**Kick-off: sample-handling robot for cement laboratories**

We are building a six-axis industrial robot arm with a gripper. Cement plants need it to carry sample cups between the machines of their laboratories, day and night. The plant owns the robot, and its own fitters repair it. A standstill costs them more than a spare part, so they want few kinds of spares and drives they can change on the spot. We expect to sell 400 a year at a mid-market price.

What it must do:
- Payload 7 kg at the flange, its centre up to 130 mm in front and 60 mm off the axis.
- Reach 1.8 m from the vertical axis to the wrist centre.
- Serve machines all round it: half a turn each way, with no dead sector.
- At least 130°/s on the three main axes and 300°/s on the wrist axes.
- Grip cups 40 mm across, up to 2 kg filled, with dust on them, and lift them at 0.5 g.
- Return a cup to its place within 0.5 mm.
- If a main axis runs away at full speed with its payload, the machine must stop itself. Only cheap parts may suffer.
- On power loss no axis may drop, and a trapped person must be freed without the drives.
- Changing the encoder battery must not lose the positions.

Where it must fit:
- Tool flange to ISO 9409-1-40-4-M6.
- Four M16 floor anchors on a 500 mm circle; foot within 1 m by 1 m, mating plugs excluded.
- Under 550 kg with everything that is bolted to the floor.
- 400 V three-phase, 4 kW; air at 6 bar. The controller has its own cabinet.
- Abrasive cement dust: IP54.

We have machining, turning, sheet metal, welding and paint in house. Regular suppliers cover iron, steel and light-metal founding, forging, gear cutting, heat treatment, grinding, plastics and rubber moulding, and drive components.

**Design reasoning**

**What full stretch asks**

With the big arm level, I estimate 66 kg hanging at the elbow, payload included. On an 855 mm arm that is 66 × 9.81 × 0.855 = 554 N m. The arm itself adds about 80, so the shoulder holds some 630 N m. At the wrist, 7 kg acts 65 + 130 mm out and 60 mm off axis, a lever of 204 mm: 14.0 N m.

**Keeping weight off the arm**

1. *Axis 3 is driven from the shoulder through a parallel bar.* The alternative is the same drive unit at the elbow. Motor and reducer weigh 25.5 kg and add 214 N m at the shoulder. The payload's moment about the elbow (73 N m) and the forearm tube's (58 N m) would then load motor 2 as well. With arm and forearm both level, that makes 975 N m before the wrist is counted, against 960 available. So the lower arm stands between two turret cheeks, with drive 2 on one side and drive 3 on the other. A 145 mm crank and a tie rod carry the forearm's moment to the turret.

2. *Lengths.* The shoulder is 100 mm ahead of axis 1, and the forearm is 870 mm long and 150 mm above the elbow. At axis 3's −60° limit, shoulder to wrist is √(855² + 883² + 2·855·883·cos 20°) = 1,711 mm, so reach is 1,811 mm. I stop axis 3 at −60° and +65° because the bar loses its lever. At 65° it is 145 × cos 65° = 61 mm, and 1,150 N m pulls 18.8 kN through the rod, shared by two bearings in each eye. The driver limits axis 3 to that peak.

3. *The wrist motors sit at the rear of the elbow housing.* Two 3.25 kg motors at the wrist would add 55 N m about the elbow, and their leads would twist with axis 4.

**One main drive, three times**

4. *A spur train ahead of a hollow cycloidal reducer.* The 7.2 N m motor on the 36.75:1 reducer alone gives about 225 N m, which is too little. Gears of 22, 65 and 94 teeth, module 2, raise the ratio to 157: 7.2 × 157 × 0.85 = 960 N m. The idler is needed because a plain pair over the same 246 mm would have a 399 mm wheel, and the cheek is 320 mm across. The train also leaves the middle of axis 1 free for cables.

5. *Torque, needed against available:*

| Axis | Need, N m | Continuous / peak, N m | Speed |
|---|---|---|---|
| 1 | acceleration only | 960 / 1,900 | 150°/s |
| 2 | 630 | 960 / 1,900 | 150°/s |
| 3 | about 250 | 960 / 1,150 | 150°/s |
| 4 | 14 | 80 / 240 | 360°/s |
| 5 | 14.3 with the wrist's own weight | 16 / 34 | 360°/s |
| 6 | 4.1 | 5.4 / 18 | 450°/s |

The main reducers are rated at 980 N m, and their own bearings carry the joints. The crank also carries the arm's left leg on a 150 × 190 bearing. The elbow turns on two taper roller bearings.

**Turning right round, and stopping**

6. *The axis 1 stop swings.* A fixed 22 mm pin and the turret's lug would take about 15° out of the turn. I put the pin on a dog that swings 40° each way, so the lug stops at about 182.7° in either direction.

7. *The pin is the sacrificial part.* A crash brings an estimated 620 J. A soft S355 pin bends at about 22³/6 × 400 MPa = 710 N m, so it absorbs this in roughly 50°. It is then replaced.

8. *Axes 2 and 3 meet polyurethane buffers.* Axis 2 brings 440 J to a pair rated at 480 J. Axis 3 brings 263 J; its rear buffer takes 280 J, and two at the front take 290 J. Axis 3 is stopped by horns on the crank and, at the front, by the elbow housing too, so no end buffer strikes the rod. Main idler and wheel are only 12 mm wide and the wheel is dished, because the buffers must also stop what spins.

**Power through a slim wrist**

9. *Concentric shafts.* The forearm is a 96 mm steel tube, turned by a 63:1 spur and cycloidal drive. Inside it run a tubular shaft for axis 5 and a solid one for axis 6. Mitre gears turn each drive across, and a toothed belt in each cheek takes it forward to a 50:1 strain wave unit; axis 6 needs one more mitre pair after its belt. A bearing near mid-span steadies the inner shaft.

10. *Gripper.* A bought parallel cylinder gives 160 N a jaw. Each finger has a shallow vee with two rubber pads. Each pad presses with 83 N, so four hold 100 N even at a friction of 0.3. A 2 kg cup lifted at 0.5 g needs 29 N.

**Dust, oil and fourteen lines**

11. Six motor leads, six encoder leads, a signal lead and an air line enter through a sealed frame in the base. They lie in a slack loop, rise through a 51 mm tube in axis 1 and leave through a second frame. Half a turn over at least 1.28 m of free line is about 140° a metre, so I specify torsion cable for 180. The upper-arm lines pass behind a steel guard and through the hollow lower arm.

12. Lip seals, an O-ring on each main reducer and liquid sealant close the gear rooms; rubber gaskets close the connector and junction boxes. Every motor lead ends in a keyed plug.

**Making 400 a year**

- Sand castings, milled: at this volume die-casting tools would not pay, and welding the curved gear rooms would take many pieces.
  - Grey iron: base, turret pan, turret frame, gear covers.
  - Ductile iron: crank, whose horns take blows.
  - A356-T6, where weight rides on the arm: lower arm, tie rod, elbow housing, motor cover, wrist fork.
- 16MnCr5 gears: turned, hobbed (mitres milled), case-hardened and ground on their fits.
- 42CrMo4 shafts, pins, studs and trunnions: turned; seal lands hardened and ground.
- C45 spacers, sleeves and tool flange: turned. The stop dog is milled.
- S355 forearm tube and stop pin: turned.
- 6061 tilt body, wrist covers, junction box and fingers: milled. The tool stem is turned.
- Floor plate, panel, guard, lids and gaskets: laser-cut.
- Bought: motors with brake and encoder, reducers, bearings, seals, belts, pulleys, coupling, buffers, connectors, valve, gripper cylinder and the battery pack for the brakes.

A pilot or round dowel centres each located joint, and where the angle matters a diamond pin sets it. Two round pins would fight over the hole spacing.

**Order of assembly, and getting back in**

1. Anchor the floor plate; fit the base and stop dog.
2. Bolt reducer 1 into the pan, set both on the pedestal, and add the wheel.
3. Lower on the turret frame with idler and cable tube; add buffers, guard and motor 1.
4. Build arm, crank and tie rod on the bench. Fit reducer 2, sling the arm in, then fit reducer 3. Its case is bolted last, so that the crank centres it.
5. Add wheels, covers, and motors 2 and 3.
6. Fit the elbow housing, trunnions and upper rod pin, then reducer 4 and the forearm tube.
7. Slide in the finished wrist with both drive shafts; add the motor cover and wrist motors.
8. Draw in the harness with axis 1 at zero; fit panel, oil, grease and gripper; set the encoder zeros.

A motor comes off with four flange screws and two plugs. Prop the arm before removing motor 2 or 3, since the brake leaves with it and the arm can fall on the fitter. Drain the oil and unload the flange before removing a wrist motor; motor 6 also has a coupling to loosen, through the filling port.

**Against the brief**

- Payload: met on holding torque; axis 5 is the tightest, at 14.3 of 16 N m. Whether the wrist reducers' own bearings take the tilting load is to be tested.
- Reach: met, 1,811 mm.
- Half a turn each way: met, ±180°.
- Speeds: met by the gearing for each axis moving by itself, 150°/s and 360°/s or more. Motor 3 turns the crank against the turret, so axes 2 and 3 must share about 150°/s when both turn the same way. Main motors then run at 3,926 of 4,000 rpm, for a second or two at a time. Torque at speed isn't shown: they give 7.2 N m only to 2,000 rpm, and raising the stretched arm at 130°/s takes 630 / 157 / 0.85 = 4.7 N m at 3,400 rpm, 1.7 kW from a 1.5 kW motor. Its short-time curve must cover that, or a stronger motor is needed.
- Cups: met if dust leaves a friction of 0.3, with 100 N of hold against 29 N.
- Return within 0.5 mm: to be tested. Main gear play is 0.32 mm at the wheel's 94 mm radius. Divided by 36.75, it is 0.20 mm at a cup 2.12 m out, before the reducers' own play.
- Runaway: not shown when axis 2 or 3 runs to its own end. 440 of 480 J and 263 of 280 J leave under a tenth, on estimates. Nor do they count a motor that still drives: 1,900 N m over axis 2's 10° of buffer stroke adds up to 330 J. Before release, larger buffers must answer both, or else a cut-off outside the driver must end the drive and crash tests must prove the thin margin. Missed when motor 2 runs away while motor 3 holds the crank: the arm then meets axis 3's buffers with about 340 J before any fall, against 280 J at the rear and 290 J at the front. Before release, axis 3's buffers must be rated at either end for those 340 J plus the fall over their stroke, and without such a cut-off the motor's drive too; whether they find room without shortening axis 3's travel, and with it the reach, has to be worked out. The model doesn't have such buffers yet. The shock to reducers and rod bearings, the pin's bending and the dog's hold on it are to be tested.
- Power loss: to be tested. Every motor has a brake, and that of axis 2 must hold 630 / 157 = 4 N m. A 24 V connector on the base releases them, but on power loss it needs a supply of its own. So a battery pack, which isn't in the model yet, comes with every robot, and the plant keeps it charged and within reach. It has a spring-return button for each brake, so that one axis at a time gives way and holds again on letting go; six brakes and a common return take seven of the connector's eight poles. How far the loaded arm sinks at each press is to be tested. The label beside the buttons says to take the arm's weight with a hoist or jack before releasing axis 2 or 3, or it sinks onto the person caught under it.
- Battery change: to be tested. The cell comes out on its own plate and lead, and the backup board must bridge the gap.
- Flange and anchors: met, four M6 on 40 mm round a 25 mm pilot, and four 20 mm holes on 500 mm for the M16.
- Foot: met, 0.77 by about 0.84 m.
- Mass: not shown. The budget is 452 kg; my estimate of the pieces as shaped is nearer 496 kg, under a tenth below the 550 kg allowed. The first robot must be weighed.
- 4 kW supply: to be tested; the motors' ratings add up to 6.75 kW, so the controller must limit what they draw together.
- Air: met, the cylinder gives its 160 N at 6 bar.
- Spares: two kinds of motor, four of reducer. Motors change on the spot. Missed for reducer 1, which needs the turret frame lifted off, and for reducer 5, which needs the wrist stripped. A spare wrist, swapped whole, answers the second; a way to draw reducer 1 with the frame in place has to be worked out.
- Day and night: the lives of reducers, bearings and belts have to be worked out.
- IP54: to be tested.
- Price: not costed.

Weak spots: heavy places in the large castings may hold small voids, so first castings should be sectioned or X-rayed. Some milled edges that run out into cast skin need hand scraping before paint.

design.py (build123d, millimetres) builds the pieces and their assembly, and ends with product, the parts list, where each made piece names the folder of its shop programs. Its other words: bodies: what moves as one, the first standing still; joins: how the copies of a body hold; joints: a tree, each at 0 in the pose drawn; stops: copies that meet at the end of a range; loops: pins that close a linkage; couples: gears, screws, belts and cables; followers: pushed along until they touch; cables: drawn only; order: each copy with the way it comes from, and how far; show: about six seconds of the product at work; stands: false if it is held, hung or bolted down; mounted: what a wall, door or bench holds; pushed: stays until it is moved on; part_of: the larger machine; yearly: how many are made in a year; spec: the ratings, loads, sizes and flows of such a product; drives: what moves each axis; tools: tool points with their payload. Part 1 of 5:

FILE: design.py
"""Six-axis industrial robot with a parallel bar: 7 kg payload, 1.8 m reach, with a sample gripper."""

import math
from collections import defaultdict
from dataclasses import dataclass, replace
from functools import cache

from build123d import *


X, Y, Z, ORIGIN = Vector(1, 0, 0), Vector(0, 1, 0), Vector(0, 0, 1), Vector(0, 0, 0)
STANDING = (Align.CENTER, Align.CENTER, Align.MIN)

# ---------------------------------------------------------------- Axes
SHOULDER_X, SHOULDER_Z = 100, 615
LOWER_ARM, ELBOW_RISE, FOREARM, FLANGE_X = 855, 150, 870, 65
CRANK = 145  # short side of the parallelogram
POSE = {1: 72, 2: -29, 3: 50, 4: 0, 5: -21, 6: 0}
# Axis 3 counts against the lower arm. The controller also keeps the sum of axes 2 and 3 under 135 degrees
RANGE = {1: (-180, 180), 2: (-100, 110), 3: (-60, 65), 4: (-185, 185), 5: (-115, 115), 6: (-400, 400)}

# ---------------------------------------------------------------- Shop sizes
STOCK, DRAFT = 3, 1.5  # machining allowance and draft of the castings
LEAD_IN, SEAL_LEAD = 0.6, 20  # chamfer of a seat; degrees of the cone that leads a lip seal on
EDGE_BREAK = 0.3  # on cut edges that a hand meets
# A diamond pin clocks a joint that a pilot or a round dowel centres. Its two lands let its hole lie 0.12 nearer or further
DIAMOND_LAND, DIAMOND_PLAY = 0.2, 0.05  # in diameters; off the head
DIAMOND_P6 = {3: 0.01, 4: 0.02, 5: 0.02, 6: 0.02, 8: 0.02, 10: 0.02, 12: 0.025}  # on the shank, which is pressed into an H7 hole
PRESS, SLIP, K5 = 0.02, 0.03, 0.008  # press, slip and bearing fits, on the shaft
HUB_GRIP = 0.02  # off the bore of a hub that shares its shaft with a bearing
M7 = 0.016  # off the bore for an outer ring that turns against its load
MILLED = 0.1  # more play where a large seat or pilot is milled round
FINE_PITCH = 1.5  # plugs, glands and sockets
PITCH = {3: 0.5, 4: 0.7, 5: 0.8, 6: 1, 8: 1.25, 10: 1.5, 12: 1.75, 16: 2}
CLEARANCE = {3: 3.4, 4: 4.5, 5: 5.5, 6: 6.6, 8: 9, 10: 11, 12: 13.5, 16: 18.5}
HEAD = {3: (5.5, 2.5), 4: (7, 3), 5: (8.5, 4), 6: (10, 5), 8: (13, 6), 10: (16, 8), 12: (18, 10), 16: (24, 14)}  # ISO 4762: head, key
PRESSURE_ANGLE, BACKLASH = 20, 0.08


# ---------------------------------------------------------------- Features
def polar(radius, degrees):
    return Vector(radius, 0).rotate(Axis.Z, degrees)


def facing(up, at=ORIGIN):
    """The plane through a point that looks along up. Its x is the piece's X, or the piece's Y if it looks along X."""
    return Plane(at, x_dir=Y if abs(up.X) > 0.9 else X, z_dir=up)


def on(plane, points):
    return [plane.from_local_coords(Vector(*p)) for p in points]


def bolt_circle(d, count, start=0):
    return [polar(d / 2, start + 360 * k / count) for k in range(count)]


def corners(width, height, x=0, y=0):
    return [(x + i * width / 2, y + j * height / 2) for i, j in ((1, 1), (-1, 1), (-1, -1), (1, -1))]


def rod(plane, d, low, high):
    return Solid.make_cylinder(d / 2, high - low, plane.offset(low))


def hull(*circles, grow=0):
    """The outline of a band drawn round circles (x, y, radius), given anticlockwise."""
    discs = [(Vector(x, y), r + grow) for x, y, r in circles]
    pairs = list(zip(discs, discs[1:] + discs[:1]))
    normals = [math.degrees(math.atan2((b - a).Y, (b - a).X) - math.acos((r - s) / (b - a).length)) for (a, r), (b, s) in pairs]
    band = []
    for k, ((a, r), (b, s)) in enumerate(pairs):
        sweep = (normals[k] - normals[k - 1]) % 360
        band.append(Edge.make_three_point_arc(*[a + polar(r, normals[k - 1] + sweep * f) for f in (0, 0.5, 1)]))
        band.append(Edge.make_line(a + polar(r, normals[k]), b + polar(s, normals[k])))
    return Face(Wire(band))


def disc(d, x=0, y=0):
    return Face(Wire.make_circle(d / 2, Plane((x, y, 0))))


def oblong(width, height, radius, x=0, y=0):
    return hull(*[(u, v, radius) for u, v in corners(width - 2 * radius, height - 2 * radius, x, y)])


def hexagon(across_flats, z):
    return Face(Wire.make_polygon([p + Z * z for p in bolt_circle(across_flats / math.cos(math.pi / 6), 6)]))


def drafted(outline, plane, height, edge=0, draft=DRAFT):
    """An outline drawn up from a plane with draft, its far edge rounded."""
    with BuildPart() as block:
        extrude(outline, height, taper=draft)
        if edge:
            fillet(block.faces().sort_by(Axis.Z)[-1].edges(), edge)
    return block.part.moved(plane.location)


def parted(outline, half_width, edge=0):
    """An outline in XZ, drafted both ways from the parting at y = 0."""
    with BuildPart() as block:
        add(drafted(outline, Plane.XZ, half_width, edge))
        mirror(about=Plane.XZ)
    return block.part


def blend(shape, radius, mode=Mode.ADD):
    """Joins a shape to the part that is being built, with a fillet where they meet."""
    add(shape, mode=mode)
    fillet(edges(Select.NEW), radius)


@dataclass
class Holes:
    """Holes that go into a face: drilled, reamed H7 or tapped. A blind thread is drilled three pitches deeper."""
    face: Plane
    at: list
    d: float
    depth: float
    kind: str = "drill"
    through: bool = False
    fine: bool = False
    pointed: bool = False  # ends in a twist drill's point

    @property
    def pitch(self):
        return FINE_PITCH if self.fine else PITCH[self.d]

    @property
    def tap_drill(self):
        return round(self.d - self.pitch + 0.01, 1)

    def solids(self):
        mouths = [self.face.shift_origin(p) for p in on(self.face, self.at)]
        holes = [rod(m, self.d, -self.depth, 0.5) for m in mouths]
        if self.kind == "tap" and not self.through:
            holes = [hole.fuse(rod(m, self.tap_drill, -self.depth - 3 * self.pitch, 0)) for hole, m in zip(holes, mouths)]
        if self.pointed:
            holes = [hole.fuse(Solid.make_cone(0, self.d / 2, 0.3 * self.d, m.offset(-self.depth - 0.3 * self.d))) for hole, m in zip(holes, mouths)]
        return holes

    def passing(self, thickness):
        """The clearance holes in a piece of that thickness which lies on the face."""
        return Holes(self.face.offset(thickness), self.at, CLEARANCE[self.d], thickness, through=True)


@dataclass
class Seat:
    """A stepped bore (diameter, depth). above: metal that stands over its face. fit: the step that is H7 and has a lead-in."""
    face: Plane
    at: list
    steps: list
    above: float = 0
    fit: int | None = 0

    def solids(self):
        outline, top = [(0, self.above + 0.5)], self.above + 0.5
        for k, (d, depth) in enumerate(self.steps):
            if k == self.fit:
                mouth = min(top, 0)
                outline += [(d / 2 + LEAD_IN, top)] * (top > 0) + [(d / 2 + LEAD_IN, mouth), (d / 2, mouth - LEAD_IN)]
            else:
                outline.append((d / 2, top))
            outline.append((d / 2, top := -depth))
        cutter = Solid.revolve(half_section(outline + [(0, top)]), 360, Axis.Z)
        return [cutter.moved(self.face.shift_origin(p).location) for p in on(self.face, self.at)]


@dataclass
class Flat:
    """A milled face or pocket: all within the outline is taken away, from the height above down to the face."""
    face: Plane
    outline: Face
    above: float = STOCK

    def solids(self):
        return [Solid.extrude(self.outline.moved(self.face.location), self.face.z_dir * (self.above + 0.5))]


@dataclass
class Key:
    """A DIN 6885 parallel key of that width, on the +X side of a shaft, its middle at z."""
    key: float
    length: float
    shaft: float
    z: float

    @property
    def keyway_top(self):
        return (self.shaft + self.key) / 2

    @property
    def seat(self):
        depth = 0.6 * self.key
        return Flat(facing(X, (self.shaft / 2 - depth, 0, self.z)), hull(*[(0, side * (self.length - self.key) / 2, self.key / 2) for side in (1, -1)]), depth)


@dataclass
class Groove:
    """The groove of a DIN 471 circlip, from z upward."""
    d: float
    width: float
    z: float

    def solids(self):
        return [rod(level(self.z), 2 * self.d, 0, self.width).cut(rod(level(self.z), self.d, 0, self.width))]


def sync_mark(at, looks):
    """A dimple that lines up with its mate on the next link when the axis stands at zero."""
    return Holes(Plane(at, z_dir=looks), CENTRE, 3, 1, pointed=True)


def spot_faces(holes, d, above):
    return Seat(holes.face, holes.at, [(d, 0)], above, fit=None)


def machine(*features):
    """Cuts features from the part that is being built."""
    if features:
        add([solid for feature in features for solid in feature.solids()], mode=Mode.SUBTRACT)


def half_section(points):
    return Face(Wire.make_polygon([(r, 0, z) for r, z in points]))


@dataclass
class Turned:
    """A turned shape along z: outside and bore as runs of (diameter, up to z) from start. Outer corners are chamfered."""
    start: float
    outside: list
    bore: list = ()
    chamfer: float = 0.5
    cones: tuple = ()  # (diameter, z, height): outer corners that a seal's lip rides up

    def points(self):
        def run(steps):
            begins = [self.start] + [z for _, z in steps]
            return [p for (d, z), z0 in zip(steps, begins) for p in (Vector(d / 2, z0), Vector(d / 2, z))]

        sharp, points = run(self.outside) + run(self.bore or [(0, self.outside[-1][1])])[::-1], []
        for a, b, c in zip(sharp[-1:] + sharp, sharp, sharp[1:] + sharp[:1]):
            size = min(self.chamfer, 0.4 * (b - a).length, 0.4 * (c - b).length)
            convex = b.X > 0 and (b - a).cross(c - b).Z > 0 and size > 0.15
            if rise := next((height for d, z, height in self.cones if b == Vector(d / 2, z)), 0):
                points += [b + (p - b).normalized() * (rise if p.Y == b.Y else rise / math.tan(math.radians(SEAL_LEAD))) for p in (a, c)]
            else:
                points += [b + (p - b).normalized() * size for p in (a, c)] if convex else [b]
        return [(p.X, p.Y) for p in points]

    def section(self):
        return half_section(self.points())


def turned(shape, *features):
    with BuildPart() as piece:
        revolve(shape.section(), Axis.Z)
        machine(*features)
    return piece.part


def half_tooth(module, teeth, radius):
    """Half the angle of an involute tooth at a radius, in degrees."""
    pitch = module * teeth / 2
    rolls = [math.acos(min(1, pitch * math.cos(math.radians(PRESSURE_ANGLE)) / r)) for r in (pitch, radius)]
    at_pitch, here = [math.tan(a) - a for a in rolls]
    return math.degrees((math.pi * module / 2 - BACKLASH) / (2 * pitch) + at_pitch - here)


def tooth_gaps(module, teeth, z):
    """All that lies outside a spur gear's teeth, at height z. A tooth points along +X."""
    pitch, edges = module * teeth / 2, []
    root, tip = pitch - 1.25 * module, pitch + 1.05 * module
    foot = max(root, pitch * math.cos(math.radians(PRESSURE_ANGLE)))
    flank = (foot, (2 * foot + tip) / 3, tip)

    def point(k, side, r):
        return polar(r, 360 * k / teeth + side * half_tooth(module, teeth, r)) + Z * z

    for k in range(teeth):
        for side in (-1, 1):
            edges.append(Edge.make_three_point_arc(*[point(k, side, r) for r in flank]))
            if foot > root:
                edges.append(Edge.make_line(point(k, side, root), point(k, side, foot)))
        edges += [Edge.make_line(point(k, -1, tip), point(k, 1, tip)), Edge.make_line(point(k, 1, root), point(k + 1, -1, root))]
    return Face(Wire.make_circle(tip + module, Plane.XY.offset(z)), [Wire(edges)])


CENTRE = [(0, 0)]
level = Plane.XY.offset


def under(z):
    """The face at height z that looks down. Its y is the piece's -Y."""
    return facing(-Z, Z * z)


def flipped(points):
    return [(Vector(*p).X, -Vector(*p).Y) for p in points]


# ---------------------------------------------------------------- Bought drive units
@dataclass(frozen=True)
class Motor:
    """An AC servo motor. Its flange lies on z = 0 and its shaft points down."""
    frame: float
    body: float
    corner: float  # chamfer of the body
    flange: float
    length: float
    pilot: float
    circle: float
    screw: int
    shaft: float
    shaft_length: float
    shoulder: float
    key: float
    end_screw: int
    cap: tuple  # length, width, height, shift along x
    access: float  # shafts through the cap, for the driver of the flange screws

    @property
    def bolts(self):
        return bolt_circle(self.circle, 4, 45)

    @property
    def keyway_top(self):
        return self.shaft / 2 + self.key / 2 - 0.2  # DIN 6885


@dataclass(frozen=True)
class Reducer:
    """A reducer with its own output bearing. The output face lies on z = 0 and the input is on top."""
    body: float
    flange: float
    flange_z: tuple
    length: float
    hub: float
    pilot: float
    case_bolts: tuple  # thread, circle, count, first angle
    hub_bolts: tuple
    hub_pins: tuple  # diamond pin, its length, circle, angle
    bore: float = 0
    input_d: float = 11
    input_bolts: tuple = ()
    bolt_seat: float = 0
    shaft: tuple = ()  # shoulder and end of the input shaft

    @property
    def input_face(self):
        return self.length + 4


MAIN_MOTOR = Motor(130, 126, 22, 12, 124, 110, 145, 8, 22, 46, 18, 6, 6, (148, 106, 36, 0), 8)  # the standard 130 mm servo flange
WRIST_MOTOR = Motor(84, 84, 10, 9, 146, 70, 90, 6, 12, 30, 4, 4, 4, (112, 88, 36, 14), 11)
MAIN_REDUCER = Reducer(200, 250, (31, 54), 78, 150, 90, (10, 228, 12, 15), (12, 120, 12, 15), (10, 30, 130, 0), 64, 96, (6, 84, 4, 45), 62)
ROLL_REDUCER = Reducer(116, 147, (16, 32), 50, 102, 78, (6, 133, 8, 22.5), (5, 88, 8, 22.5), (5, 16, 87, 0), 31, 60, (4, 50, 4, 45), 42)
BEND_REDUCER = Reducer(60, 74, (18, 23.5), 23.5, 42, 12, (3, 67, 6, 0), (4, 30, 4, 45), (4, 12, 30, 0), shaft=(24, 35.5))
TWIST_REDUCER = Reducer(48, 62, (13, 19), 21.5, 32, 8, (3, 55, 4, 45), (3, 17, 6, 0), (3, 8, 20, 90), shaft=(32.5, 45))
SPIGOT = 3  # length of pilots

# ---------------------------------------------------------------- Main gear train, axes 1 to 3
# Laid out from the reducer's output face: z toward the motor's side, x toward the motor.
# The gears are narrow and the wheel is dished, since the end buffers must stop all that spins.
MAIN_MODULE, PINION_TEETH, IDLER_TEETH, WHEEL_TEETH, GEAR_WIDTH, WHEEL_WEB = 2, 22, 65, 94, 12, 6
IDLER_X = MAIN_MODULE * (WHEEL_TEETH + IDLER_TEETH) / 2
MOTOR_X = IDLER_X + MAIN_MODULE * (IDLER_TEETH + PINION_TEETH) / 2
GEAR_Z, JOINT_Z, MOTOR_Z = MAIN_REDUCER.input_face, 105, 128
PIN_BEARING, SHIM = (20, 42, 12), 2  # 6004
IDLER_TOP, IDLER_HUB = JOINT_Z - SHIM, 28
IDLER_FOOT = IDLER_TOP - IDLER_HUB
STUD_PILOT, STUD_HEAD, WHEEL_PILOT = 8, 5, 72
STUD_END = JOINT_Z + STUD_PILOT - 0.5  # short of its floor, so that the screw clamps rings and shims
PINION_LENGTH = 30
PINION_END = MAIN_MOTOR.shoulder + PINION_LENGTH

PINION = Turned(-PINION_END, [(MAIN_MODULE * (PINION_TEETH + 2), GEAR_WIDTH + 4 - PINION_END), (36, -MAIN_MOTOR.shoulder)], [(MAIN_MOTOR.shaft, -MAIN_MOTOR.shoulder)])
IDLER = Turned(IDLER_FOOT, [(60, GEAR_Z), (MAIN_MODULE * (IDLER_TEETH + 2), GEAR_Z + GEAR_WIDTH), (60, IDLER_TOP)],
               [(PIN_BEARING[1] - M7, IDLER_FOOT + PIN_BEARING[2]), (37, IDLER_TOP - PIN_BEARING[2]), (PIN_BEARING[1] - M7, IDLER_TOP)])
WHEEL = Turned(GEAR_Z - SPIGOT, [(WHEEL_PILOT - SLIP, GEAR_Z), (MAIN_MODULE * (WHEEL_TEETH + 2), GEAR_Z + GEAR_WIDTH)],
               [(MAIN_REDUCER.bore, GEAR_Z + WHEEL_WEB), (172, GEAR_Z + GEAR_WIDTH)])
IDLER_STUD = Turned(IDLER_FOOT - STUD_HEAD, [(26, IDLER_FOOT), (PIN_BEARING[0] + K5, STUD_END)], [(CLEARANCE[8], STUD_END)])


def input_threads(unit):
    size, *circle = unit.input_bolts
    return Holes(level(unit.input_face), bolt_circle(*circle), size, 2.5 * size, "tap")


WHEEL_HOLES = input_threads(MAIN_REDUCER).passing(WHEEL_WEB)


def spur_gear(blank, module, teeth, *features, keyed_to=None):
    with BuildPart() as gear:
        revolve(blank.section(), Axis.Z)
        length = blank.outside[-1][1] - blank.start
        extrude(tooth_gaps(module, teeth, blank.start), length, dir=Z, mode=Mode.SUBTRACT)
        machine(*features)
        if keyed_to:
            with Locations((0, 0, blank.start)):
                Box(keyed_to.keyway_top, keyed_to.key, length, align=(Align.MIN, Align.CENTER, Align.MIN), mode=Mode.SUBTRACT)
    return gear.part


def make_main_pinion():
    return spur_gear(PINION, MAIN_MODULE, PINION_TEETH, keyed_to=MAIN_MOTOR)


def make_idler_gear():
    return spur_gear(IDLER, MAIN_MODULE, IDLER_TEETH)


def make_main_wheel():
    return spur_gear(WHEEL, MAIN_MODULE, WHEEL_TEETH, WHEEL_HOLES)


def make_idler_stud():
    return turned(IDLER_STUD)


def motor_mount(motor, face, wall):
    """The pilot bore and the four threads for a motor."""
    return [Seat(face, CENTRE, [(motor.pilot, SPIGOT + 2), (min(motor.pilot - 2, 68), wall)]), Holes(face, motor.bolts, motor.screw, motor.screw + 7, "tap")]


def stud_mount(face):
    return [Seat(face, CENTRE, [(PIN_BEARING[0], STUD_PILOT)]), Holes(face.offset(-STUD_PILOT), CENTRE, 8, 14, "tap")]


def hub_threads(face, depth, through=False):
    size, *circle = MAIN_REDUCER.hub_bolts
    return Holes(face, bolt_circle(*circle), size, depth, "tap", through)


def pin_holes(unit, face, through=0):
    """For the diamond pin that clocks a reducer's output on its pilot: blind for half its length, or through a wall of that thickness."""
    d, length, circle, start = unit.hub_pins
    return Holes(face, [polar(circle / 2, start)], d, through or length / 2 + 1, "ream", bool(through))


def case_threads(unit, face, depth, through=False):
    size, *circle = unit.case_bolts
    return Holes(face, bolt_circle(*circle), size, depth, "tap", through)


def plug_port(face, at, depth, above=STOCK):
    port = Holes(face, at, 12, depth, "tap", through=True, fine=True)
    return [spot_faces(port, 22, above), port]


# ---------------------------------------------------------------- Base
BASE_R, BASE_HEIGHT, BASE_WALL = 292, 140, 10
PEDESTAL_R, PEDESTAL_TOP = 84, 220
FOOT_HEIGHT, FRONT_BOLT, REAR_BOLT = 46, (280, 0), (-205, 265)
BASE_HAUNCH = [(40, BASE_R - 7, -212, 222, 36), (127, BASE_R - 12, -212, 158, 30)]  # z, radius of the drum, corner and its radius
BOX_HALF, BOX_REAR, BOX_LEAN, BOX_TOP = 195, -418, 15, 172
PANEL_FACE = Plane((BOX_REAR + 88 * math.tan(math.radians(BOX_LEAN)), 0, 88), x_dir=-Y, z_dir=(-X).rotate(Axis.Y, BOX_LEAN)).offset(2)  # a milled land
PANEL_SIZE, PANEL_THICK, PANEL_WINDOW = (336, 128), 6.35, (296, 88, 12)
GASKET_THICK, GASKET_FITTED = 2, 1.7
DOG_PIVOT, DOG_ARM, DOG_SWING, DOG_Z, DOG_THICK, STOP_PIN_D = 165, 63, 40, 143, 15.8, 22
DOG_SCREW, STOP_SLOT = (16, 12, 18), 17  # shoulder, thread and its length; depth of the slot
TUBE_SEAL = (60, 80, 8)

ANCHOR_HOLES = Holes(level(FOOT_HEIGHT), [FRONT_BOLT, REAR_BOLT, *flipped([REAR_BOLT])], CLEARANCE[16], FOOT_HEIGHT, through=True)
PANEL_THREADS = Holes(PANEL_FACE, corners(316, 108) + corners(106, 108), 6, 13, "tap")
SERVICE_SOCKET = Holes(level(BOX_TOP - 1), [(-335, -110)], 20, 14, "tap", through=True, fine=True)
RIB_DEPTH, BOX_FLOOR = 60, 8
# A floor and a bulkhead shut the connector box. A pad on the bulkhead, milled through the window in one set-up with the panel's land,
# carries the cable entry, the earth screw and the backup board
BULKHEAD_X, BULKHEAD, BULKHEAD_PAD, BULKHEAD_HOLE = -246, PANEL_FACE.offset(-140), (216, 72, 22, -28), 56
BOARD_AT, BOARD_SIZE, BOARD_HOLES, BOARD_THICK, STANDOFF, STANDOFF_STUD = (-94, 0), (78, 52), corners(69, 43), 1.6, 10, 6
ENTRY_SIZE, ENTRY_BOLTS = (96, 68, 14), [(40, 0), (-40, 0)]
BULKHEAD_THREADS = Holes(BULKHEAD, ENTRY_BOLTS, 5, 13, "tap")
EARTH_THREAD = Holes(BULKHEAD, [(65, -10)], 6, 10, "tap")
BOARD_THREADS = Holes(BULKHEAD, [(BOARD_AT[0] + x, BOARD_AT[1] + y) for x, y in BOARD_HOLES], 3, STANDOFF_STUD + 2, "tap")
BASE_REAR = [Flat(PANEL_FACE, oblong(PANEL_SIZE[0] + 20, PANEL_SIZE[1] + 20, 8)), Flat(BULKHEAD, oblong(PANEL_WINDOW[0] - 16, BULKHEAD_PAD[1] + 1, 25))]
BASE_DOWELS = Holes(under(0), [(-165, 262), (-165, -262)], 12, 17, "ream")
SYNC_AT, SYNC_SIZE = (26, -241), (50, 20)
SYNC_THREADS = Holes(level(BASE_HEIGHT), [(SYNC_AT[0] + x, SYNC_AT[1]) for x in (-16, 16)], 4, BASE_WALL, "tap", True)
BASE_SOLE = [Flat(under(0), oblong(900, 800, 30, -50)), BASE_DOWELS]
BASE_TOP = [
    Flat(level(PEDESTAL_TOP), disc(300)),
    Flat(level(DOG_Z), oblong(170, 180, 25, 200)),
    Flat(level(DOG_Z - STOP_SLOT), SlotArc(CenterArc((DOG_PIVOT, 0), DOG_ARM, -DOG_SWING, 2 * DOG_SWING), STOP_PIN_D + 0.4).face(), STOP_SLOT),
    Seat(level(PEDESTAL_TOP), CENTRE, [(MAIN_REDUCER.pilot, SPIGOT + 1)]),
    Seat(level(PEDESTAL_TOP - SPIGOT - 1), CENTRE, [(TUBE_SEAL[1], TUBE_SEAL[2]), (66, 34)]),
    hub_threads(level(PEDESTAL_TOP), 21), pin_holes(MAIN_REDUCER, level(PEDESTAL_TOP)),
    Holes(level(DOG_Z), [(DOG_PIVOT, 0)], DOG_SCREW[1], 34, "tap", through=True),
    spot_faces(ANCHOR_HOLES, 38, 24), ANCHOR_HOLES, spot_faces(SERVICE_SOCKET, 34, 2), SERVICE_SOCKET,
]


FLOOR_PLATE, FOOT_WASHER = (770, 19.05), 3
FLOOR_HOLES = bolt_circle(500, 4, 45)  # for the building's M16 anchors
ANCHOR_THREADS = Holes(level(FLOOR_PLATE[1]), ANCHOR_HOLES.at, 16, FLOOR_PLATE[1], "tap", True)
FLOOR_DOWELS = replace(BASE_DOWELS, face=level(FLOOR_PLATE[1]), depth=14)


def floor_blank():
    with BuildSketch() as blank:
        Circle(FLOOR_PLATE[0] / 2)
        with Locations(FLOOR_HOLES):
            Circle(10, mode=Mode.SUBTRACT)
    return blank.face()


def make_floor_plate():
    with BuildPart() as plate:
        extrude(floor_blank(), FLOOR_PLATE[1])
        chamfer(plate.faces().sort_by(Axis.Z)[-1].outer_wire().edges(), EDGE_BREAK)
        machine(ANCHOR_THREADS, FLOOR_DOWELS)
    return plate.part


def connector_box(inset, floor):
    """The box behind the drum; with an inset, the room in it."""
    lean = math.tan(math.radians(BOX_LEAN))
    rear, top = BOX_REAR + 2.2 * inset, BOX_TOP - inset
    with BuildSketch() as side:
        Polygon((rear + floor * lean - 30 * lean, floor - 30), (-120, floor - 30), (-120, 128 - inset), (-236 - inset / 2, 128 - inset),
                (-300 - inset / 2, top), (rear + top * lean, top), align=None)
        fillet(side.vertices().filter_by(lambda v: v.Y > 100 and v.X < -200), 22)
    with BuildPart() as box:
        extrude(side.face().moved(Plane.XZ.location), BOX_HALF + 10, both=True)
        add(drafted(oblong(900, 2 * (BOX_HALF - inset), 10), level(floor), 200, draft=3), mode=Mode.INTERSECT)
        fillet(box.edges().filter_by(lambda e: abs(e.center().Y) > 150 and e.center().Z > floor + 1 and e.center().X < -125), 12 - inset / 2)
    return box.part


@cache
def base_casting():
    sole = level(-STOCK)
    with BuildPart() as wings:
        add(drafted(hull((0, 0, BASE_R - 3), (*REAR_BOLT, 46), (REAR_BOLT[0], -REAR_BOLT[1], 46)), sole, 135, draft=3))
        split(bisect_by=Plane((REAR_BOLT[0], 0, FOOT_HEIGHT + 6), z_dir=Z.rotate(Axis.Y, -8)), keep=Keep.BOTTOM)
        fillet(wings.faces().sort_by(Axis.Z)[-1].edges(), 10)
    with BuildPart() as pad:
        extrude(oblong(*BULKHEAD_PAD).moved(BULKHEAD.offset(STOCK).location), -40)
        split(bisect_by=Plane.YZ.offset(BULKHEAD_X + 1), keep=Keep.BOTTOM)
    with BuildPart() as room:
        add(drafted(disc(2 * (BASE_R - BASE_WALL - 2)), sole, BASE_HEIGHT + STOCK - BASE_WALL, 12, 3))
        add(connector_box(BASE_WALL, -STOCK))
        add(drafted(oblong(140, 160, 30, 292), under(BASE_HEIGHT), 150), mode=Mode.SUBTRACT)  # front foot
        add(drafted(oblong(140, 150, 30, 205), under(BASE_HEIGHT), 30, draft=10), mode=Mode.SUBTRACT)  # pad under the stop
        for angle in (35, 90, 140, 220, 270, 325):  # ribs, and the ring under the pedestal that joins them
            add(drafted(oblong(230, 14, 4, 185).rotate(Axis.Z, angle), under(BASE_HEIGHT), RIB_DEPTH), mode=Mode.SUBTRACT)
        add(drafted(disc(2 * PEDESTAL_R), under(BASE_HEIGHT), RIB_DEPTH), mode=Mode.SUBTRACT)
        with Locations((BULKHEAD_X, 0, BOX_FLOOR)):
            Box(BASE_WALL, 2 * BOX_HALF, 2 * BOX_TOP, align=(Align.MIN, Align.CENTER, Align.CENTER), mode=Mode.SUBTRACT)
            Box(BASE_R, 2 * BOX_HALF, BOX_TOP, align=(Align.MAX, Align.CENTER, Align.MAX), mode=Mode.SUBTRACT)
        add(pad.part, mode=Mode.SUBTRACT)
        add(rod(BULKHEAD, BULKHEAD_HOLE, -40, STOCK + 1))
    with BuildPart() as base:
        add(drafted(disc(2 * BASE_R).rotate(Axis.Z, 180), sole, BASE_HEIGHT + STOCK, 20, 3))
        add(drafted(disc(2 * PEDESTAL_R), level(BASE_HEIGHT), PEDESTAL_TOP + STOCK - BASE_HEIGHT))
        fillet(base.edges().filter_by(GeomType.CIRCLE).filter_by(lambda e: abs(e.radius - PEDESTAL_R) < 0.1), 4)
        add(wings.part)
        loft([hull((0, 0, r), (x, y, s), (x, -y, s)).moved(Pos(Z=z)) for z, r, x, y, s in BASE_HAUNCH])
        add(drafted(oblong(130, 104, 34, 312), under(BASE_HEIGHT + 5), BASE_HEIGHT + 1 - FOOT_HEIGHT, 8, 3), mode=Mode.SUBTRACT)  # niche for the front bolt
        add(drafted(hull((268, 0, 50), (190, 100, 60), (190, -100, 60)), sole, FOOT_HEIGHT + 2 * STOCK - 0.5, 10, 3))
        blend(drafted(hull((DOG_PIVOT, 0, 30), (209, -40, 28), (227, 0, 18), (209, 40, 28)), level(BASE_HEIGHT - 2), DOG_Z + STOCK + 2 - BASE_HEIGHT, draft=10), 3)
        add(connector_box(0, -STOCK))
        extrude(oblong(PANEL_SIZE[0] + 4, PANEL_SIZE[1] + 4, 10).moved(PANEL_FACE.offset(STOCK).location), -BASE_WALL)
        extrude(oblong(*PANEL_WINDOW).moved(PANEL_FACE.location), 28, both=True, mode=Mode.SUBTRACT)
        add(room.part, mode=Mode.SUBTRACT)
        add(drafted(disc(141), level(BASE_HEIGHT - RIB_DEPTH - 10), 114, 10, 3), mode=Mode.SUBTRACT)  # hollow of the pedestal
    return base.part


def make_base():
    with BuildPart() as base:
        add(base_casting())
        machine(*BASE_SOLE, *BASE_TOP, *BASE_REAR, PANEL_THREADS, BULKHEAD_THREADS, EARTH_THREAD, BOARD_THREADS, SYNC_THREADS)
    return base.part


def make_sync_plate():
    """Its notch lies plumb under the turret's mark when axis 1 stands at zero."""
    with BuildPart() as plate:
        with BuildSketch():
            with Locations(SYNC_AT):
                RectangleRounded(*SYNC_SIZE, 3)
                with Locations((0, SYNC_SIZE[1] / 2)):
                    Rectangle(5, 5, rotation=45, mode=Mode.SUBTRACT)
            with Locations(SYNC_THREADS.at):
                Circle(CLEARANCE[4] / 2, mode=Mode.SUBTRACT)
        extrude(amount=LID_THICK)
    return plate.part


DOG_OUTLINE = hull((0, 0, 28), (DOG_ARM, 0, 30))
DOG_HOLES = [Holes(level(DOG_THICK), CENTRE, DOG_SCREW[0], DOG_THICK, "ream", True), Holes(level(DOG_THICK), [(DOG_ARM, 0)], STOP_PIN_D, DOG_THICK, "ream", True)]
# The pin is soft, and is renewed after a crash: it bends before the lug breaks, and takes the energy of links, payload, motor and gears
STOP_PIN = Turned(1 - STOP_SLOT, [(STOP_PIN_D + 2 * PRESS, DOG_THICK), (STOP_PIN_D + 4, DOG_THICK + 2), (STOP_PIN_D, 63)], chamfer=1)


def make_stop_dog():
    with BuildPart() as dog:
        extrude(DOG_OUTLINE, DOG_THICK)
        machine(*DOG_HOLES)
    return dog.part


def make_stop_pin():
    return turned(STOP_PIN)


# Connector panel and what it carries
POWER_AT, POWER_CUTOUT = (28, 18), (86, 35)  # heavy-duty connector, size 16 B
HATCH_AT, HATCH_SIZE, HATCH_CUTOUT, LID_THICK = (-92, 0), (108, 80), (84, 58), 3.04
CELL_D, CELL_LENGTH, HOLDER_SIZE = 14.5, 50.5, (58, 17, 13)  # IEC 14505 (AA); its holder comes out with the battery plate
HOLDER_THREADS = Holes(under(0), [(HATCH_AT[0] + x, -HATCH_AT[1]) for x in (-33, 33)], 3, LID_THICK, "tap", True)
ENCODER_SOCKETS, HOST_SOCKET, CELL_SOCKET = [(x, y) for y in (19, 8) for x in (-19, 0, 19)], (6, -19), (28, -6)
PANEL_TOP = level(PANEL_THICK)
POWER_THREADS = Holes(PANEL_TOP, corners(103, 32, *POWER_AT), 4, PANEL_THICK, "tap", True)
HATCH_THREADS = Holes(PANEL_TOP, corners(96, 68, *HATCH_AT), 4, PANEL_THICK, "tap", True)
SOCKET_THREADS = Holes(PANEL_TOP, [(124, -20), (76, -24)], 20, PANEL_THICK, "tap", True, fine=True)
AIR_THREAD = Holes(PANEL_TOP, [(124, 24)], 12, PANEL_THICK, "tap", True, fine=True)
PANEL_EARTH = Holes(PANEL_TOP, [(42, -30)], 6, PANEL_THICK, "tap", True)
PANEL_TAPPED = [POWER_THREADS, HATCH_THREADS, SOCKET_THREADS, AIR_THREAD, PANEL_EARTH]


def panel_blank():
    with BuildSketch() as blank:
        RectangleRounded(*PANEL_SIZE, 8)
        with Locations(POWER_AT):
            RectangleRounded(*POWER_CUTOUT, 3, mode=Mode.SUBTRACT)
        with Locations(HATCH_AT):
            RectangleRounded(*HATCH_CUTOUT, 3, mode=Mode.SUBTRACT)
        with Locations(PANEL_THREADS.at):
            Circle(CLEARANCE[6] / 2, mode=Mode.SUBTRACT)
    return blank.face()


def flat_gasket(outline, window, threads):
    with BuildPart() as gasket:
        with BuildSketch():
            add(outline)
            add(window, mode=Mode.SUBTRACT)
            with Locations(threads.at):
                Circle(CLEARANCE[threads.d] / 2, mode=Mode.SUBTRACT)
        extrude(amount=GASKET_THICK)
    return gasket.part


def make_panel_gasket():
    return flat_gasket(oblong(*PANEL_SIZE, 8), oblong(*PANEL_WINDOW), PANEL_THREADS)


def make_hatch_gasket():
    return flat_gasket(oblong(*HATCH_SIZE, 6, *HATCH_AT), oblong(*HATCH_CUTOUT, 3, *HATCH_AT), HATCH_THREADS)


def make_connector_panel():
    with BuildPart() as panel:
        extrude(panel_blank(), PANEL_THICK)
        chamfer(panel.faces().sort_by(Axis.Z)[-1].outer_wire().edges(), EDGE_BREAK)
        machine(*PANEL_TAPPED)
    return panel.part


def battery_blank():
    with BuildSketch() as blank:
        with Locations(HATCH_AT):
            RectangleRounded(*HATCH_SIZE, 6)
        with Locations(HATCH_THREADS.at):
            Circle(CLEARANCE[4] / 2, mode=Mode.SUBTRACT)
    return blank.face()


def make_battery_plate():
    with BuildPart() as plate:
        extrude(battery_blank(), LID_THICK)
        machine(HOLDER_THREADS)
    return plate.part


def make_backup_board():
    with BuildPart() as board:
        with BuildSketch():
            Rectangle(*BOARD_SIZE)
            with Locations(BOARD_HOLES):
                Circle(1.6, mode=Mode.SUBTRACT)
        extrude(amount=BOARD_THICK)
    return board.part


# ---------------------------------------------------------------- Turret
MOTOR_1_BEARING, MOTOR_2_LEAN, HUB_Y = 140, 20, 100
TRAIN = {1: Plane(Z * PEDESTAL_TOP, x_dir=polar(1, MOTOR_1_BEARING), z_dir=Z)}
TRAIN |= {axis: Plane((SHOULDER_X, side * HUB_Y, SHOULDER_Z), x_dir=(-Z).rotate(Axis.Y, MOTOR_2_LEAN), z_dir=Y * side) for axis, side in ((2, -1), (3, 1))}
IDLER_1, MOTOR_1 = [tuple(polar(x, MOTOR_1_BEARING))[:2] for x in (IDLER_X, MOTOR_X)]
PAN_TOP = PEDESTAL_TOP + MAIN_REDUCER.flange_z[0]
PAN_THICK, RIM_THICK, RIM_WIDTH, DECK_TOP, DECK_WALL, POT_R = 14, 15, 28, 338, 11, 74
SKIRT_FOOT, LUG_FOOT = 146, 179
POT_RIBS, POT_RIB_D = [tuple(p + Vector(MOTOR_1))[:2] for p in bolt_circle(MAIN_MOTOR.circle, 4, MOTOR_1_BEARING - 45)], 26  # under the screws of motor 1
DECK_LOBE = tuple(polar(152, MOTOR_1_BEARING))[:2]  # over the idler
DECK = [(-15, 0, 178), (70, 134, 66), (*DECK_LOBE, 101), (-15, 0, 178), (0, -140, 60), (70, -134, 66)]
CHEEK_R, CHEEK_INNER, CHEEK_TOE_R = 160, 108, 76
CHEEK_OUTER = HUB_Y + JOINT_Z
EYE, EYE_R, EYE_Y = (-32, 748), 30, 165  # lifting eyes
# Polyurethane buffers meet the links just past both ends of axes 2 and 3, and give 40% of their height at their rating.
# Two at a time stop axis 2 within 10 degrees: 180 J of links and payload, 160 J of motor and gears, and 100 J of the fall
BUFFER_D, BUFFER_HEIGHT, BUFFER_STUD, OVERRUN = 50, 60, (8, 14), 0.5
ARM_FRONT_STOP, ARM_REAR_STOP = Vector(145, 0, 140), Vector(-44, 0, 152)  # where they meet the lower arm
LEDGE_Y, TUBE_TOP = 79, DECK_TOP + 10
COVER_RIM = [(0, 0, CHEEK_R), (MOTOR_X, 0, CHEEK_TOE_R)]
COVER_BOLTS = [*[tuple(polar(CHEEK_R - 12, a))[:2] for a in range(72, 289, 36)], (122, 117), (122, -117), (196, 87), (196, -87), (311, 18), (311, -18)]
COVER_DOWELS = [(85, 131), (85, -131)]
# Under the deck, a pad shuts the left cover's two lowest threads off from the gear room, and two bosses the inner threads of motor 1
BOSS_ROOT = under(DECK_TOP - DECK_WALL + 2)
TOE_PAD, TOE_PAD_DEPTH, POT_BOSS_D, POT_BOSS_DEPTH = (60, 18, 8, -6, -188), 24, 18, 7
COVER_FLANGE, COVER_CROWN, END_CAP = 12, 143, (120, 12)
RIM_THREADS = Holes(level(PAN_TOP), [(165, 74), (165, -74), (70, 215), (70, -215), (-5, -215), (-60, 215), (-105, -170), (-172, -111), (-203, -42), (-222, 48)], 10, PAN_THICK, "tap", True)
RIM_DOWELS = Holes(level(PAN_TOP), [(158, -105), (-142, -144)], 8, 10, "ream")


def train_face(axis, z, x=0, back=False):
    """A face of a gear train, looking toward the motor's side or back."""
    plane = TRAIN[axis] if axis else Plane.XY
    return Plane(plane.from_local_coords((x, 0, z)), x_dir=plane.x_dir, z_dir=plane.z_dir * (-1 if back else 1))


def buffer_seat(on_arm, end):
    """The face of the turret whose buffers meet that point of the lower arm at an end of axis 2."""
    side = math.copysign(1, end)
    angle = end + side * OVERRUN
    return Plane(Vector(SHOULDER_X, 0, SHOULDER_Z) + on_arm.rotate(Axis.Y, angle), x_dir=Y, z_dir=(X * -side).rotate(Axis.Y, angle)).offset(-BUFFER_HEIGHT)


def buffer_threads(face, at=CENTRE, through=False):
    return Holes(face, at, BUFFER_STUD[0], BUFFER_STUD[1] + 2, "tap", through)


def deck_outline(grow, pot_r):
    with BuildSketch() as deck:
        add(hull(*DECK, grow=grow))
        add(hull((*DECK_LOBE, pot_r - 10), (*MOTOR_1, pot_r)))
        fillet(deck.vertices().filter_by(lambda v: hull(*DECK, grow=grow).outer_wire().distance_to(v) < 0.01).sort_by_distance((*MOTOR_1, 0))[:2], 16)
    return deck.face()


PAN_UPPER = [
    Flat(level(PAN_TOP), disc(800)),
    Seat(level(PAN_TOP), CENTRE, [(MAIN_REDUCER.body + MILLED, PAN_TOP - PEDESTAL_TOP - 1)]),
    case_threads(MAIN_REDUCER, train_face(1, MAIN_REDUCER.flange_z[0]), 15), RIM_THREADS, RIM_DOWELS,
]
PAN_LOWER = plug_port(under(PAN_TOP - 22), flipped([MOTOR_1]), 22)
PAN_MARK = sync_mark((SYNC_AT[0], -228, PAN_TOP - 5), -Y)


@cache
def pan_casting():
    top = under(PAN_TOP + STOCK)
    with BuildPart() as pan:
        add(drafted(deck_outline(RIM_WIDTH, POT_R + 3), level(-PAN_TOP - STOCK), PAN_THICK + STOCK, 4).mirror(Plane.XY))
        add(drafted(disc(2 * POT_R - 6, *flipped([MOTOR_1])[0]), top, 27, 9))
        add([drafted(disc(POT_RIB_D, *at), top, PAN_THICK + STOCK - 1, 4) for at in flipped(POT_RIBS[:2])])
        blend(drafted(oblong(56, 44, 10, 6 - DOG_PIVOT - DOG_ARM), top, PAN_TOP + STOCK - LUG_FOOT, 4, 3), 3)  # stop lug
        add(drafted(oblong(104, 64, 12, -160), top, 46, 4, 3))  # its rib
        with BuildSketch(Plane.XZ):  # skirt round the pedestal
            with BuildLine():
                Polyline((98, SKIRT_FOOT), (0, SKIRT_FOOT), (0, PAN_TOP), (131, PAN_TOP))
                ThreePointArc((131, PAN_TOP), (121, 196), (98, SKIRT_FOOT))
            make_face()
        revolve(axis=Axis.Z)
        add(drafted(disc(MAIN_REDUCER.body - 2 * STOCK), top, 110, draft=4.5), mode=Mode.SUBTRACT)
    return pan.part


def make_turret_pan():
    with BuildPart() as pan:
        add(pan_casting())
        machine(*PAN_UPPER, *PAN_LOWER, PAN_MARK)
    return pan.part


CABLE_TUBE = Turned(PEDESTAL_TOP - 20, [(TUBE_SEAL[0], DECK_TOP - 12), (62 + 2 * PRESS, TUBE_TOP - 6), (66, TUBE_TOP - 0.5)], [(50.8, TUBE_TOP - 0.5)], 1)
GROMMET = Turned(CABLE_TUBE.start - 4, [(58, CABLE_TUBE.start), (51.2, CABLE_TUBE.start + 14)], [(48.4, CABLE_TUBE.start + 14)], 1.5)  # guards the tube's lower mouth
ENTRY_THREADS = Holes(level(TUBE_TOP), ENTRY_BOLTS, 5, 13, "tap")
# A steel guard stands on the deck beside the crank. The harness to the upper arm is clipped to its far side, and bends between it and the arm's right leg
GUARD_Y, GUARD_THICK, GUARD_R, GUARD_STEM, GUARD_FOOT, GUARD_BEND = -41, 4.76, 90, (72, 118), 38, 5
GUARD_X, GUARD_CLIP_Z = sum(GUARD_STEM) / 2, 466
GUARD_PLANE = Plane.XZ.offset(-GUARD_Y)
GUARD_THREADS = Holes(level(TUBE_TOP), [(GUARD_X + x, GUARD_Y - 26) for x in (-13, 13)], 6, 13, "tap")
GUARD_CLIPS = Holes(GUARD_PLANE.offset(GUARD_THICK), [(9, GUARD_CLIP_Z), (79, GUARD_CLIP_Z)], 6, GUARD_THICK, "tap", True)
POST_THREADS = buffer_threads(buffer_seat(ARM_FRONT_STOP, RANGE[2][1]), [(-33, 0), (33, 0)])
LEDGE_THREADS = buffer_threads(buffer_seat(ARM_REAR_STOP, RANGE[2][0]), [(-LEDGE_Y, 0), (LEDGE_Y, 0)])
SYNC_2 = Z.rotate(Axis.Y, 15)
CHEEK_MARK = sync_mark(Vector(SHOULDER_X, -CHEEK_INNER - 9, SHOULDER_Z) + SYNC_2 * (CHEEK_R + 2), SYNC_2)
RIM_HOLES = RIM_THREADS.passing(RIM_THICK)
RIM_CLIP, RIM_CLIP_BEARING = Holes(RIM_HOLES.face, [(-210, -12)], 6, RIM_THICK, "tap", True), 192  # holds the leads of motor 2
FRAME_SOLE = [Flat(under(PAN_TOP), disc(800)), Flat(train_face(1, JOINT_Z, IDLER_X, back=True), disc(70)), *stud_mount(train_face(1, JOINT_Z, IDLER_X, back=True)),
              Holes(under(PAN_TOP), flipped(RIM_DOWELS.at), 8, RIM_THICK, "ream", True), Seat(under(DECK_TOP - DECK_WALL), flipped([(0, 0), MOTOR_1]), [(64, 7)], fit=None)]
FRAME_PORT = plug_port(level(DECK_TOP - 1), [(-120, -80)], DECK_WALL)
FRAME_TOP = [
    Flat(train_face(1, MOTOR_Z, MOTOR_X), oblong(160, 170, 11, 14)), *motor_mount(MAIN_MOTOR, train_face(1, MOTOR_Z, MOTOR_X), 15),
    Flat(level(TUBE_TOP), oblong(124, 71, 12)), Seat(level(TUBE_TOP), CENTRE, [(66.5, 6), (62, 17)], fit=1),
    Flat(level(TUBE_TOP), oblong(70, 52, 10, GUARD_X - 2, GUARD_Y - 22)), GUARD_THREADS, RIM_CLIP, ENTRY_THREADS, POST_THREADS, LEDGE_THREADS, CHEEK_MARK, *FRAME_PORT,
]


def cover_threads(axis):
    return Holes(train_face(axis, JOINT_Z), COVER_BOLTS, 8, 15, "tap")


def cheek_features(axis):
    joint, seat = train_face(axis, JOINT_Z), train_face(axis, MAIN_REDUCER.flange_z[0])
    floor = HUB_Y + MAIN_REDUCER.flange_z[0] - CHEEK_INNER
    return [Flat(joint, hull(*COVER_RIM, grow=22)), Seat(seat, CENTRE, [(MAIN_REDUCER.flange + 4, 0), (MAIN_REDUCER.body + MILLED, floor + 1)], STOCK, fit=1),
            case_threads(MAIN_REDUCER, seat, 14.5), cover_threads(axis), Holes(joint, COVER_DOWELS, 8, 12, "ream")]

@cache
def frame_casting():
    sole, inner = level(PAN_TOP - STOCK), Plane.XZ.offset(CHEEK_INNER)
    with BuildPart() as cheek:
        extrude(hull((SHOULDER_X, SHOULDER_Z, CHEEK_R + 2), (10, 330, 73)).moved(inner.location), CHEEK_OUTER - CHEEK_INNER - 2)
        fillet(cheek.edges().filter_by(Plane.XZ), 5)
        extrude(hull(*COVER_RIM).moved(train_face(2, JOINT_Z - 10).location), 10 + STOCK)
        with BuildPart() as eye:
            extrude(hull((*EYE, EYE_R), (EYE[0] + 2, 630, EYE_R), (70, 742, EYE_R)).moved(Plane.XZ.offset(EYE_Y).location), 28)
            add(rod(facing(-Y, (EYE[0], 0, EYE[1])), 32, 0, CHEEK_OUTER), mode=Mode.SUBTRACT)
            fillet(eye.edges().filter_by(Plane.XZ), 5)
    with BuildPart() as post:
        add(drafted(oblong(56, 126, 24, POST_THREADS.face.origin.X), sole, 190, draft=1.2))
        split(bisect_by=POST_THREADS.face, keep=Keep.BOTTOM)
    with BuildPart() as ledge:
        x, _, z = LEDGE_THREADS.face.origin
        with BuildSketch(Plane.YZ.offset(x)):
            Polygon((CHEEK_INNER + 8, z - 105), (CHEEK_INNER + 8, z + 20), (LEDGE_Y - 26, z + 20), (LEDGE_Y - 26, z - 34), align=None)
        extrude(amount=26, both=True)
        split(bisect_by=LEDGE_THREADS.face, keep=Keep.BOTTOM)
    gear_room = drafted(hull((0, 0, 137), (MOTOR_X, 0, 52)), train_face(2, JOINT_Z + STOCK, back=True), JOINT_Z - MAIN_REDUCER.flange_z[0], 4)
    with BuildPart() as frame:
        add(drafted(deck_outline(RIM_WIDTH, POT_R + 3), sole, RIM_THICK + STOCK, 2))
        blend(drafted(deck_outline(0, POT_R), sole, DECK_TOP - PAN_TOP + STOCK, 12, 2), 2.5)
        add([cheek.part, cheek.part.mirror(Plane.XZ)])
        add([ledge.part, ledge.part.mirror(Plane.XZ)])
        add(drafted(disc(2 * POT_R - 5, *MOTOR_1), level(PAN_TOP + 60), PEDESTAL_TOP + MOTOR_Z + STOCK - PAN_TOP - 60, draft=1))
        add([drafted(disc(POT_RIB_D, *at), sole, PEDESTAL_TOP + MOTOR_Z + 2 * STOCK - PAN_TOP, draft=1) for at in POT_RIBS])
        add(drafted(disc(40, *IDLER_1), level(DECK_TOP - 2), 22, 6, 10))  # boss over the idler's stud
        blend(drafted(oblong(106, 74, 16), level(DECK_TOP - 2), TUBE_TOP - DECK_TOP + 2 + STOCK, draft=10), 4)
        add(drafted(oblong(54, 38, 6, GUARD_X, GUARD_Y - 22), level(DECK_TOP - 2), TUBE_TOP - DECK_TOP + 2 + STOCK, draft=10))
        add(post.part)
        add([gear_room, gear_room.mirror(Plane.XZ), rod(facing(Y, (SHOULDER_X, 0, SHOULDER_Z)), 140, -CHEEK_OUTER, CHEEK_OUTER)], mode=Mode.SUBTRACT)
        add(drafted(deck_outline(-DECK_WALL, POT_R - 22), sole, DECK_TOP - DECK_WALL - PAN_TOP + STOCK, 5, 2) & drafted(oblong(700, 376, 20, 0, 6), sole, 100), mode=Mode.SUBTRACT)
        add(drafted(disc(48), train_face(1, JOINT_Z + 4, IDLER_X, back=True), 4 + STOCK, draft=10))
        blend(drafted(oblong(*TOE_PAD), BOSS_ROOT, TOE_PAD_DEPTH, 3, 3), 2)
        blend([drafted(disc(POT_BOSS_D, *at), BOSS_ROOT, POT_BOSS_DEPTH, 2, 10) for at in flipped(POT_RIBS[2:])], 2)
    return frame.part


def make_turret_frame():
    with BuildPart() as frame:
        add(frame_casting())
        machine(*FRAME_SOLE, RIM_HOLES, *FRAME_TOP, *cheek_features(2), *cheek_features(3))
    return frame.part


def make_cable_tube():
    return turned(CABLE_TUBE)


def guard_outline(foot):
    """The guard's upright, with its stem down to that height."""
    (rear, front), edge, low = GUARD_STEM, GUARD_CLIPS.at[0][0] - 11, GUARD_CLIP_Z - 14
    with BuildSketch() as outline:
        Polygon((rear, foot), (front, foot), (front, SHOULDER_Z), (SHOULDER_X - GUARD_R, SHOULDER_Z), (edge, low), (rear, low), align=None)
        fillet(outline.vertices().filter_by(lambda v: abs(v.Y - low) < 1), 8)
        with Locations((SHOULDER_X, SHOULDER_Z)):
            Circle(GUARD_R)
        fillet(outline.vertices().sort_by_distance((front, SHOULDER_Z - GUARD_R, 0))[0], 8)
    return outline.face()


def make_harness_guard():
    outer = GUARD_BEND + GUARD_THICK
    with BuildPart() as guard:
        with BuildSketch(Plane.YZ.offset(GUARD_STEM[0])):
            with Locations((GUARD_Y - outer, TUBE_TOP + outer)):
                Circle(outer)
                Circle(GUARD_BEND, mode=Mode.SUBTRACT)
                Rectangle(outer, outer, align=(Align.MIN, Align.MAX), mode=Mode.INTERSECT)
            with Locations((GUARD_Y - outer, TUBE_TOP)):
                Rectangle(GUARD_FOOT - outer, GUARD_THICK, align=(Align.MAX, Align.MIN))
        extrude(amount=GUARD_STEM[1] - GUARD_STEM[0])
        extrude(guard_outline(TUBE_TOP + outer).moved(GUARD_PLANE.location), GUARD_THICK, dir=-Y)
        machine(GUARD_THREADS.passing(GUARD_THICK), GUARD_CLIPS)
    return guard.part


COVER_HOLLOW = [(-STOCK, 136, 105, 80), (14, 124, 101, 68), (23, 98, 95, 44)]
COVER_HOLES = cover_threads(0).passing(COVER_FLANGE)
FILL_PORTS = [(-70, 88), (-70, -88)]
COVER_PORTS = plug_port(level(JOINT_Z + 22), FILL_PORTS + [(164, 60), (164, -60)], 22, 16)
COVER_INNER = [Flat(under(JOINT_Z), oblong(620, 460, 30, 80)), *stud_mount(train_face(0, JOINT_Z, IDLER_X, back=True)), Holes(under(JOINT_Z), COVER_DOWELS, 8, 9, "ream")]
COVER_OUTER = [
    Flat(level(COVER_CROWN), disc(190)), Flat(train_face(0, MOTOR_Z, MOTOR_X), oblong(144, 146, 11, 5), 16),
    Seat(level(COVER_CROWN), CENTRE, [END_CAP, (END_CAP[0] - 8, 20)]), *motor_mount(MAIN_MOTOR, train_face(0, MOTOR_Z, MOTOR_X), MOTOR_Z - JOINT_Z),
    spot_faces(COVER_HOLES, 19, 16), COVER_HOLES, *COVER_PORTS,
]


@cache
def cover_casting():
    sole = level(JOINT_Z - STOCK)
    dome = [(14, 153, 200, 82), (26, 134, 185, 68), (34, 106, 165, 46), (37.5, 80, 143, 28)]  # height, radius on the axis, place and radius of the small end
    with BuildPart() as cover:
        add(drafted(hull(*COVER_RIM), sole, 17 + STOCK, 5))
        loft([hull((0, 0, r), (x, 0, s)).moved(Pos(Z=JOINT_Z + h)) for h, r, x, s in dome])
        add(drafted(disc(146), level(COVER_CROWN - 4), 4 + STOCK, draft=20))
        blend(drafted(oblong(134, 134, 16, MOTOR_X), sole, MOTOR_Z - JOINT_Z + 2 * STOCK), 3)
        add(drafted(disc(40, IDLER_X), level(COVER_CROWN - 10), 10 + STOCK, 3, 10))  # boss over the idler's stud
        loft([hull((0, 0, r), (x, 0, s)).moved(Pos(Z=JOINT_Z + h)) for h, r, x, s in COVER_HOLLOW], ruled=True, mode=Mode.SUBTRACT)
        add(drafted(hull((IDLER_X, 0, 26), (IDLER_X + 50, 0, 26)), under(JOINT_Z + 24), 24 + STOCK, draft=5))
        add([drafted(disc(28, *at), under(JOINT_Z + 24), 13, 2, 8) for at in FILL_PORTS])  # bosses
        add(drafted(disc(END_CAP[0] - 14), sole, 50), mode=Mode.SUBTRACT)
    return cover.part


def make_gear_cover():
    with BuildPart() as cover:
        add(cover_casting())
        machine(*COVER_INNER, *COVER_OUTER)
    return cover.part


# ---------------------------------------------------------------- Lower arm, crank and tie rod
# Sections at even steps from shoulder to elbow: rear, front, half width.
ARM_ROWS = [(-96, 102, 94), (-56, 140, 94), (-24, 145, 88), (-24, 140, 81), (-25, 134, 77), (-23, 123, 74), (-20, 104, 66), (-21, 70, 55.5), (-32, 34, 54)]
ARM_WALL, ARM_CORNER, ARM_HUB_R, ARM_HEAD_R, ARM_HEAD_Y = 9, 24, 108, 40, 60
LEG_GAP, LEFT_LEG_Y = 74, 98
LEG_BEARING, ELBOW_BEARING, ELBOW_SEAL = (150, 190, 20), (30, 55, 17), (40, 55, 7)
ELBOW_SEAT_Y = 33
HARNESS_WINDOW, WINDOW_SIZE = (46, 500), (64, 106)  # in the left wall
ARM_CLIPS = Holes(facing(Y, (43, 73, 610)), [(-34.5, 0), (34.5, 0)], 6, 16, "tap", True)
HUB_CAP, HUB_BOSS = (80, 10), 5  # keep the grease of axis 2 in
# Axis 3 is stopped at its drive: two horns on the crank meet buffers on a block between the arm's legs, so nothing strikes the tie rod.
# Motor and gears bring 160 J, upper arm and payload 63 J, the fall 40 J at most. The rear buffer takes it all within 8 degrees.
# The front end has 5 degrees; there a second buffer, met one degree later by the elbow housing, takes the upper arm's share
ELBOW, HOUSING_STOP, ELBOW_BUFFER_HEIGHT = Z * LOWER_ARM, Vector(138, 0, 49), 25
FRONT_END, REAR_END = RANGE[3][1] + OVERRUN, RANGE[3][0] - OVERRUN
HORN_R, HORN_Y = 125, 33
CRANK_STOPS = {"Front crank buffer": (FRONT_END, 86, 36), "Rear crank buffer": (REAR_END, 25, 50)}  # end of axis 3, bearing over the arm's x where they meet, height
STOP_BLOCK = [(38, 92), (66, 74), (124, 101), (124, 146), (42, 156)]
ROD_PAD, ROD_PAD_AT = (30, 8), Vector(-23, 0, 672)  # the tie rod lies on it while its upper pin is out
HARNESS_SLOT, SLOT_SIZE, ARM_ROOF = (54, -54), (64, 32), (128, 150)  # in the roof between the legs


def crank_stop_face(end, bearing):
    """The face of a buffer on the stop block, looking at its horn."""
    radial = X.rotate(Axis.Y, -bearing)
    return Plane(radial * HORN_R + Y * HORN_Y, x_dir=radial, z_dir=radial.cross(Y) * math.copysign(1, end))


ARM_BUFFERS = [buffer_threads(Plane(ELBOW + HOUSING_STOP.rotate(Axis.Y, FRONT_END + 1), x_dir=Y, z_dir=Z.rotate(Axis.Y, FRONT_END + 1)).offset(-ELBOW_BUFFER_HEIGHT), through=True),
               buffer_threads(facing(-X, ROD_PAD_AT), through=True)]
BLOCK_THREADS = [buffer_threads(crank_stop_face(end, bearing).offset(-height)) for end, bearing, height in CRANK_STOPS.values()]
ARM_MARKS = [sync_mark(SYNC_2 * (CHEEK_R + 10) - Y * 91, -Y), sync_mark((0, -54, LOWER_ARM - 58), -Y)]


def elbow_seat(side):
    face = facing(Y * side, ELBOW + Y * side * ARM_HEAD_Y)
    return [Flat(face, disc(2 * ARM_HEAD_R + 24)), Seat(face, CENTRE, [(ELBOW_BEARING[1] - M7, ARM_HEAD_Y - ELBOW_SEAT_Y), (48, ARM_HEAD_Y + 0.5)])]


ARM_RIGHT = [Flat(Plane.XZ.offset(HUB_Y), disc(340)), Seat(Plane.XZ.offset(HUB_Y), CENTRE, [(MAIN_REDUCER.pilot, SPIGOT + 1)]),
             Seat(Plane.XZ.offset(HUB_Y - SPIGOT - 1), CENTRE, [HUB_CAP]), hub_threads(Plane.XZ.offset(HUB_Y), 21), pin_holes(MAIN_REDUCER, Plane.XZ.offset(HUB_Y)), *elbow_seat(-1)]
# The leg bearing floats in a plain bore, so that only the reducers set arm and crank along the axis
ARM_LEFT = [Flat(facing(Y, Y * LEFT_LEG_Y), disc(340), HUB_Y + STOCK - LEFT_LEG_Y),
            Seat(facing(Y, Y * LEFT_LEG_Y), CENTRE, [(LEG_BEARING[1], LEFT_LEG_Y - LEG_GAP + 1)]),
            *elbow_seat(1), Flat(ARM_CLIPS.face, oblong(124, 56, 14)), ARM_CLIPS]


def arm_section(z, rear, front, half, corner):
    """A rounded box section with draft from the parting at y = 0."""
    lean = half * math.tan(math.radians(2 * DRAFT))
    with BuildSketch() as section:
        Polygon((rear, 0), (rear + lean, -half), (front - lean, -half), (front, 0), (front - lean, half), (rear + lean, half), align=None)
        fillet(section.vertices().filter_by(lambda v: abs(v.Y) > 1), corner)
    return section.face().moved(Pos(Z=z))
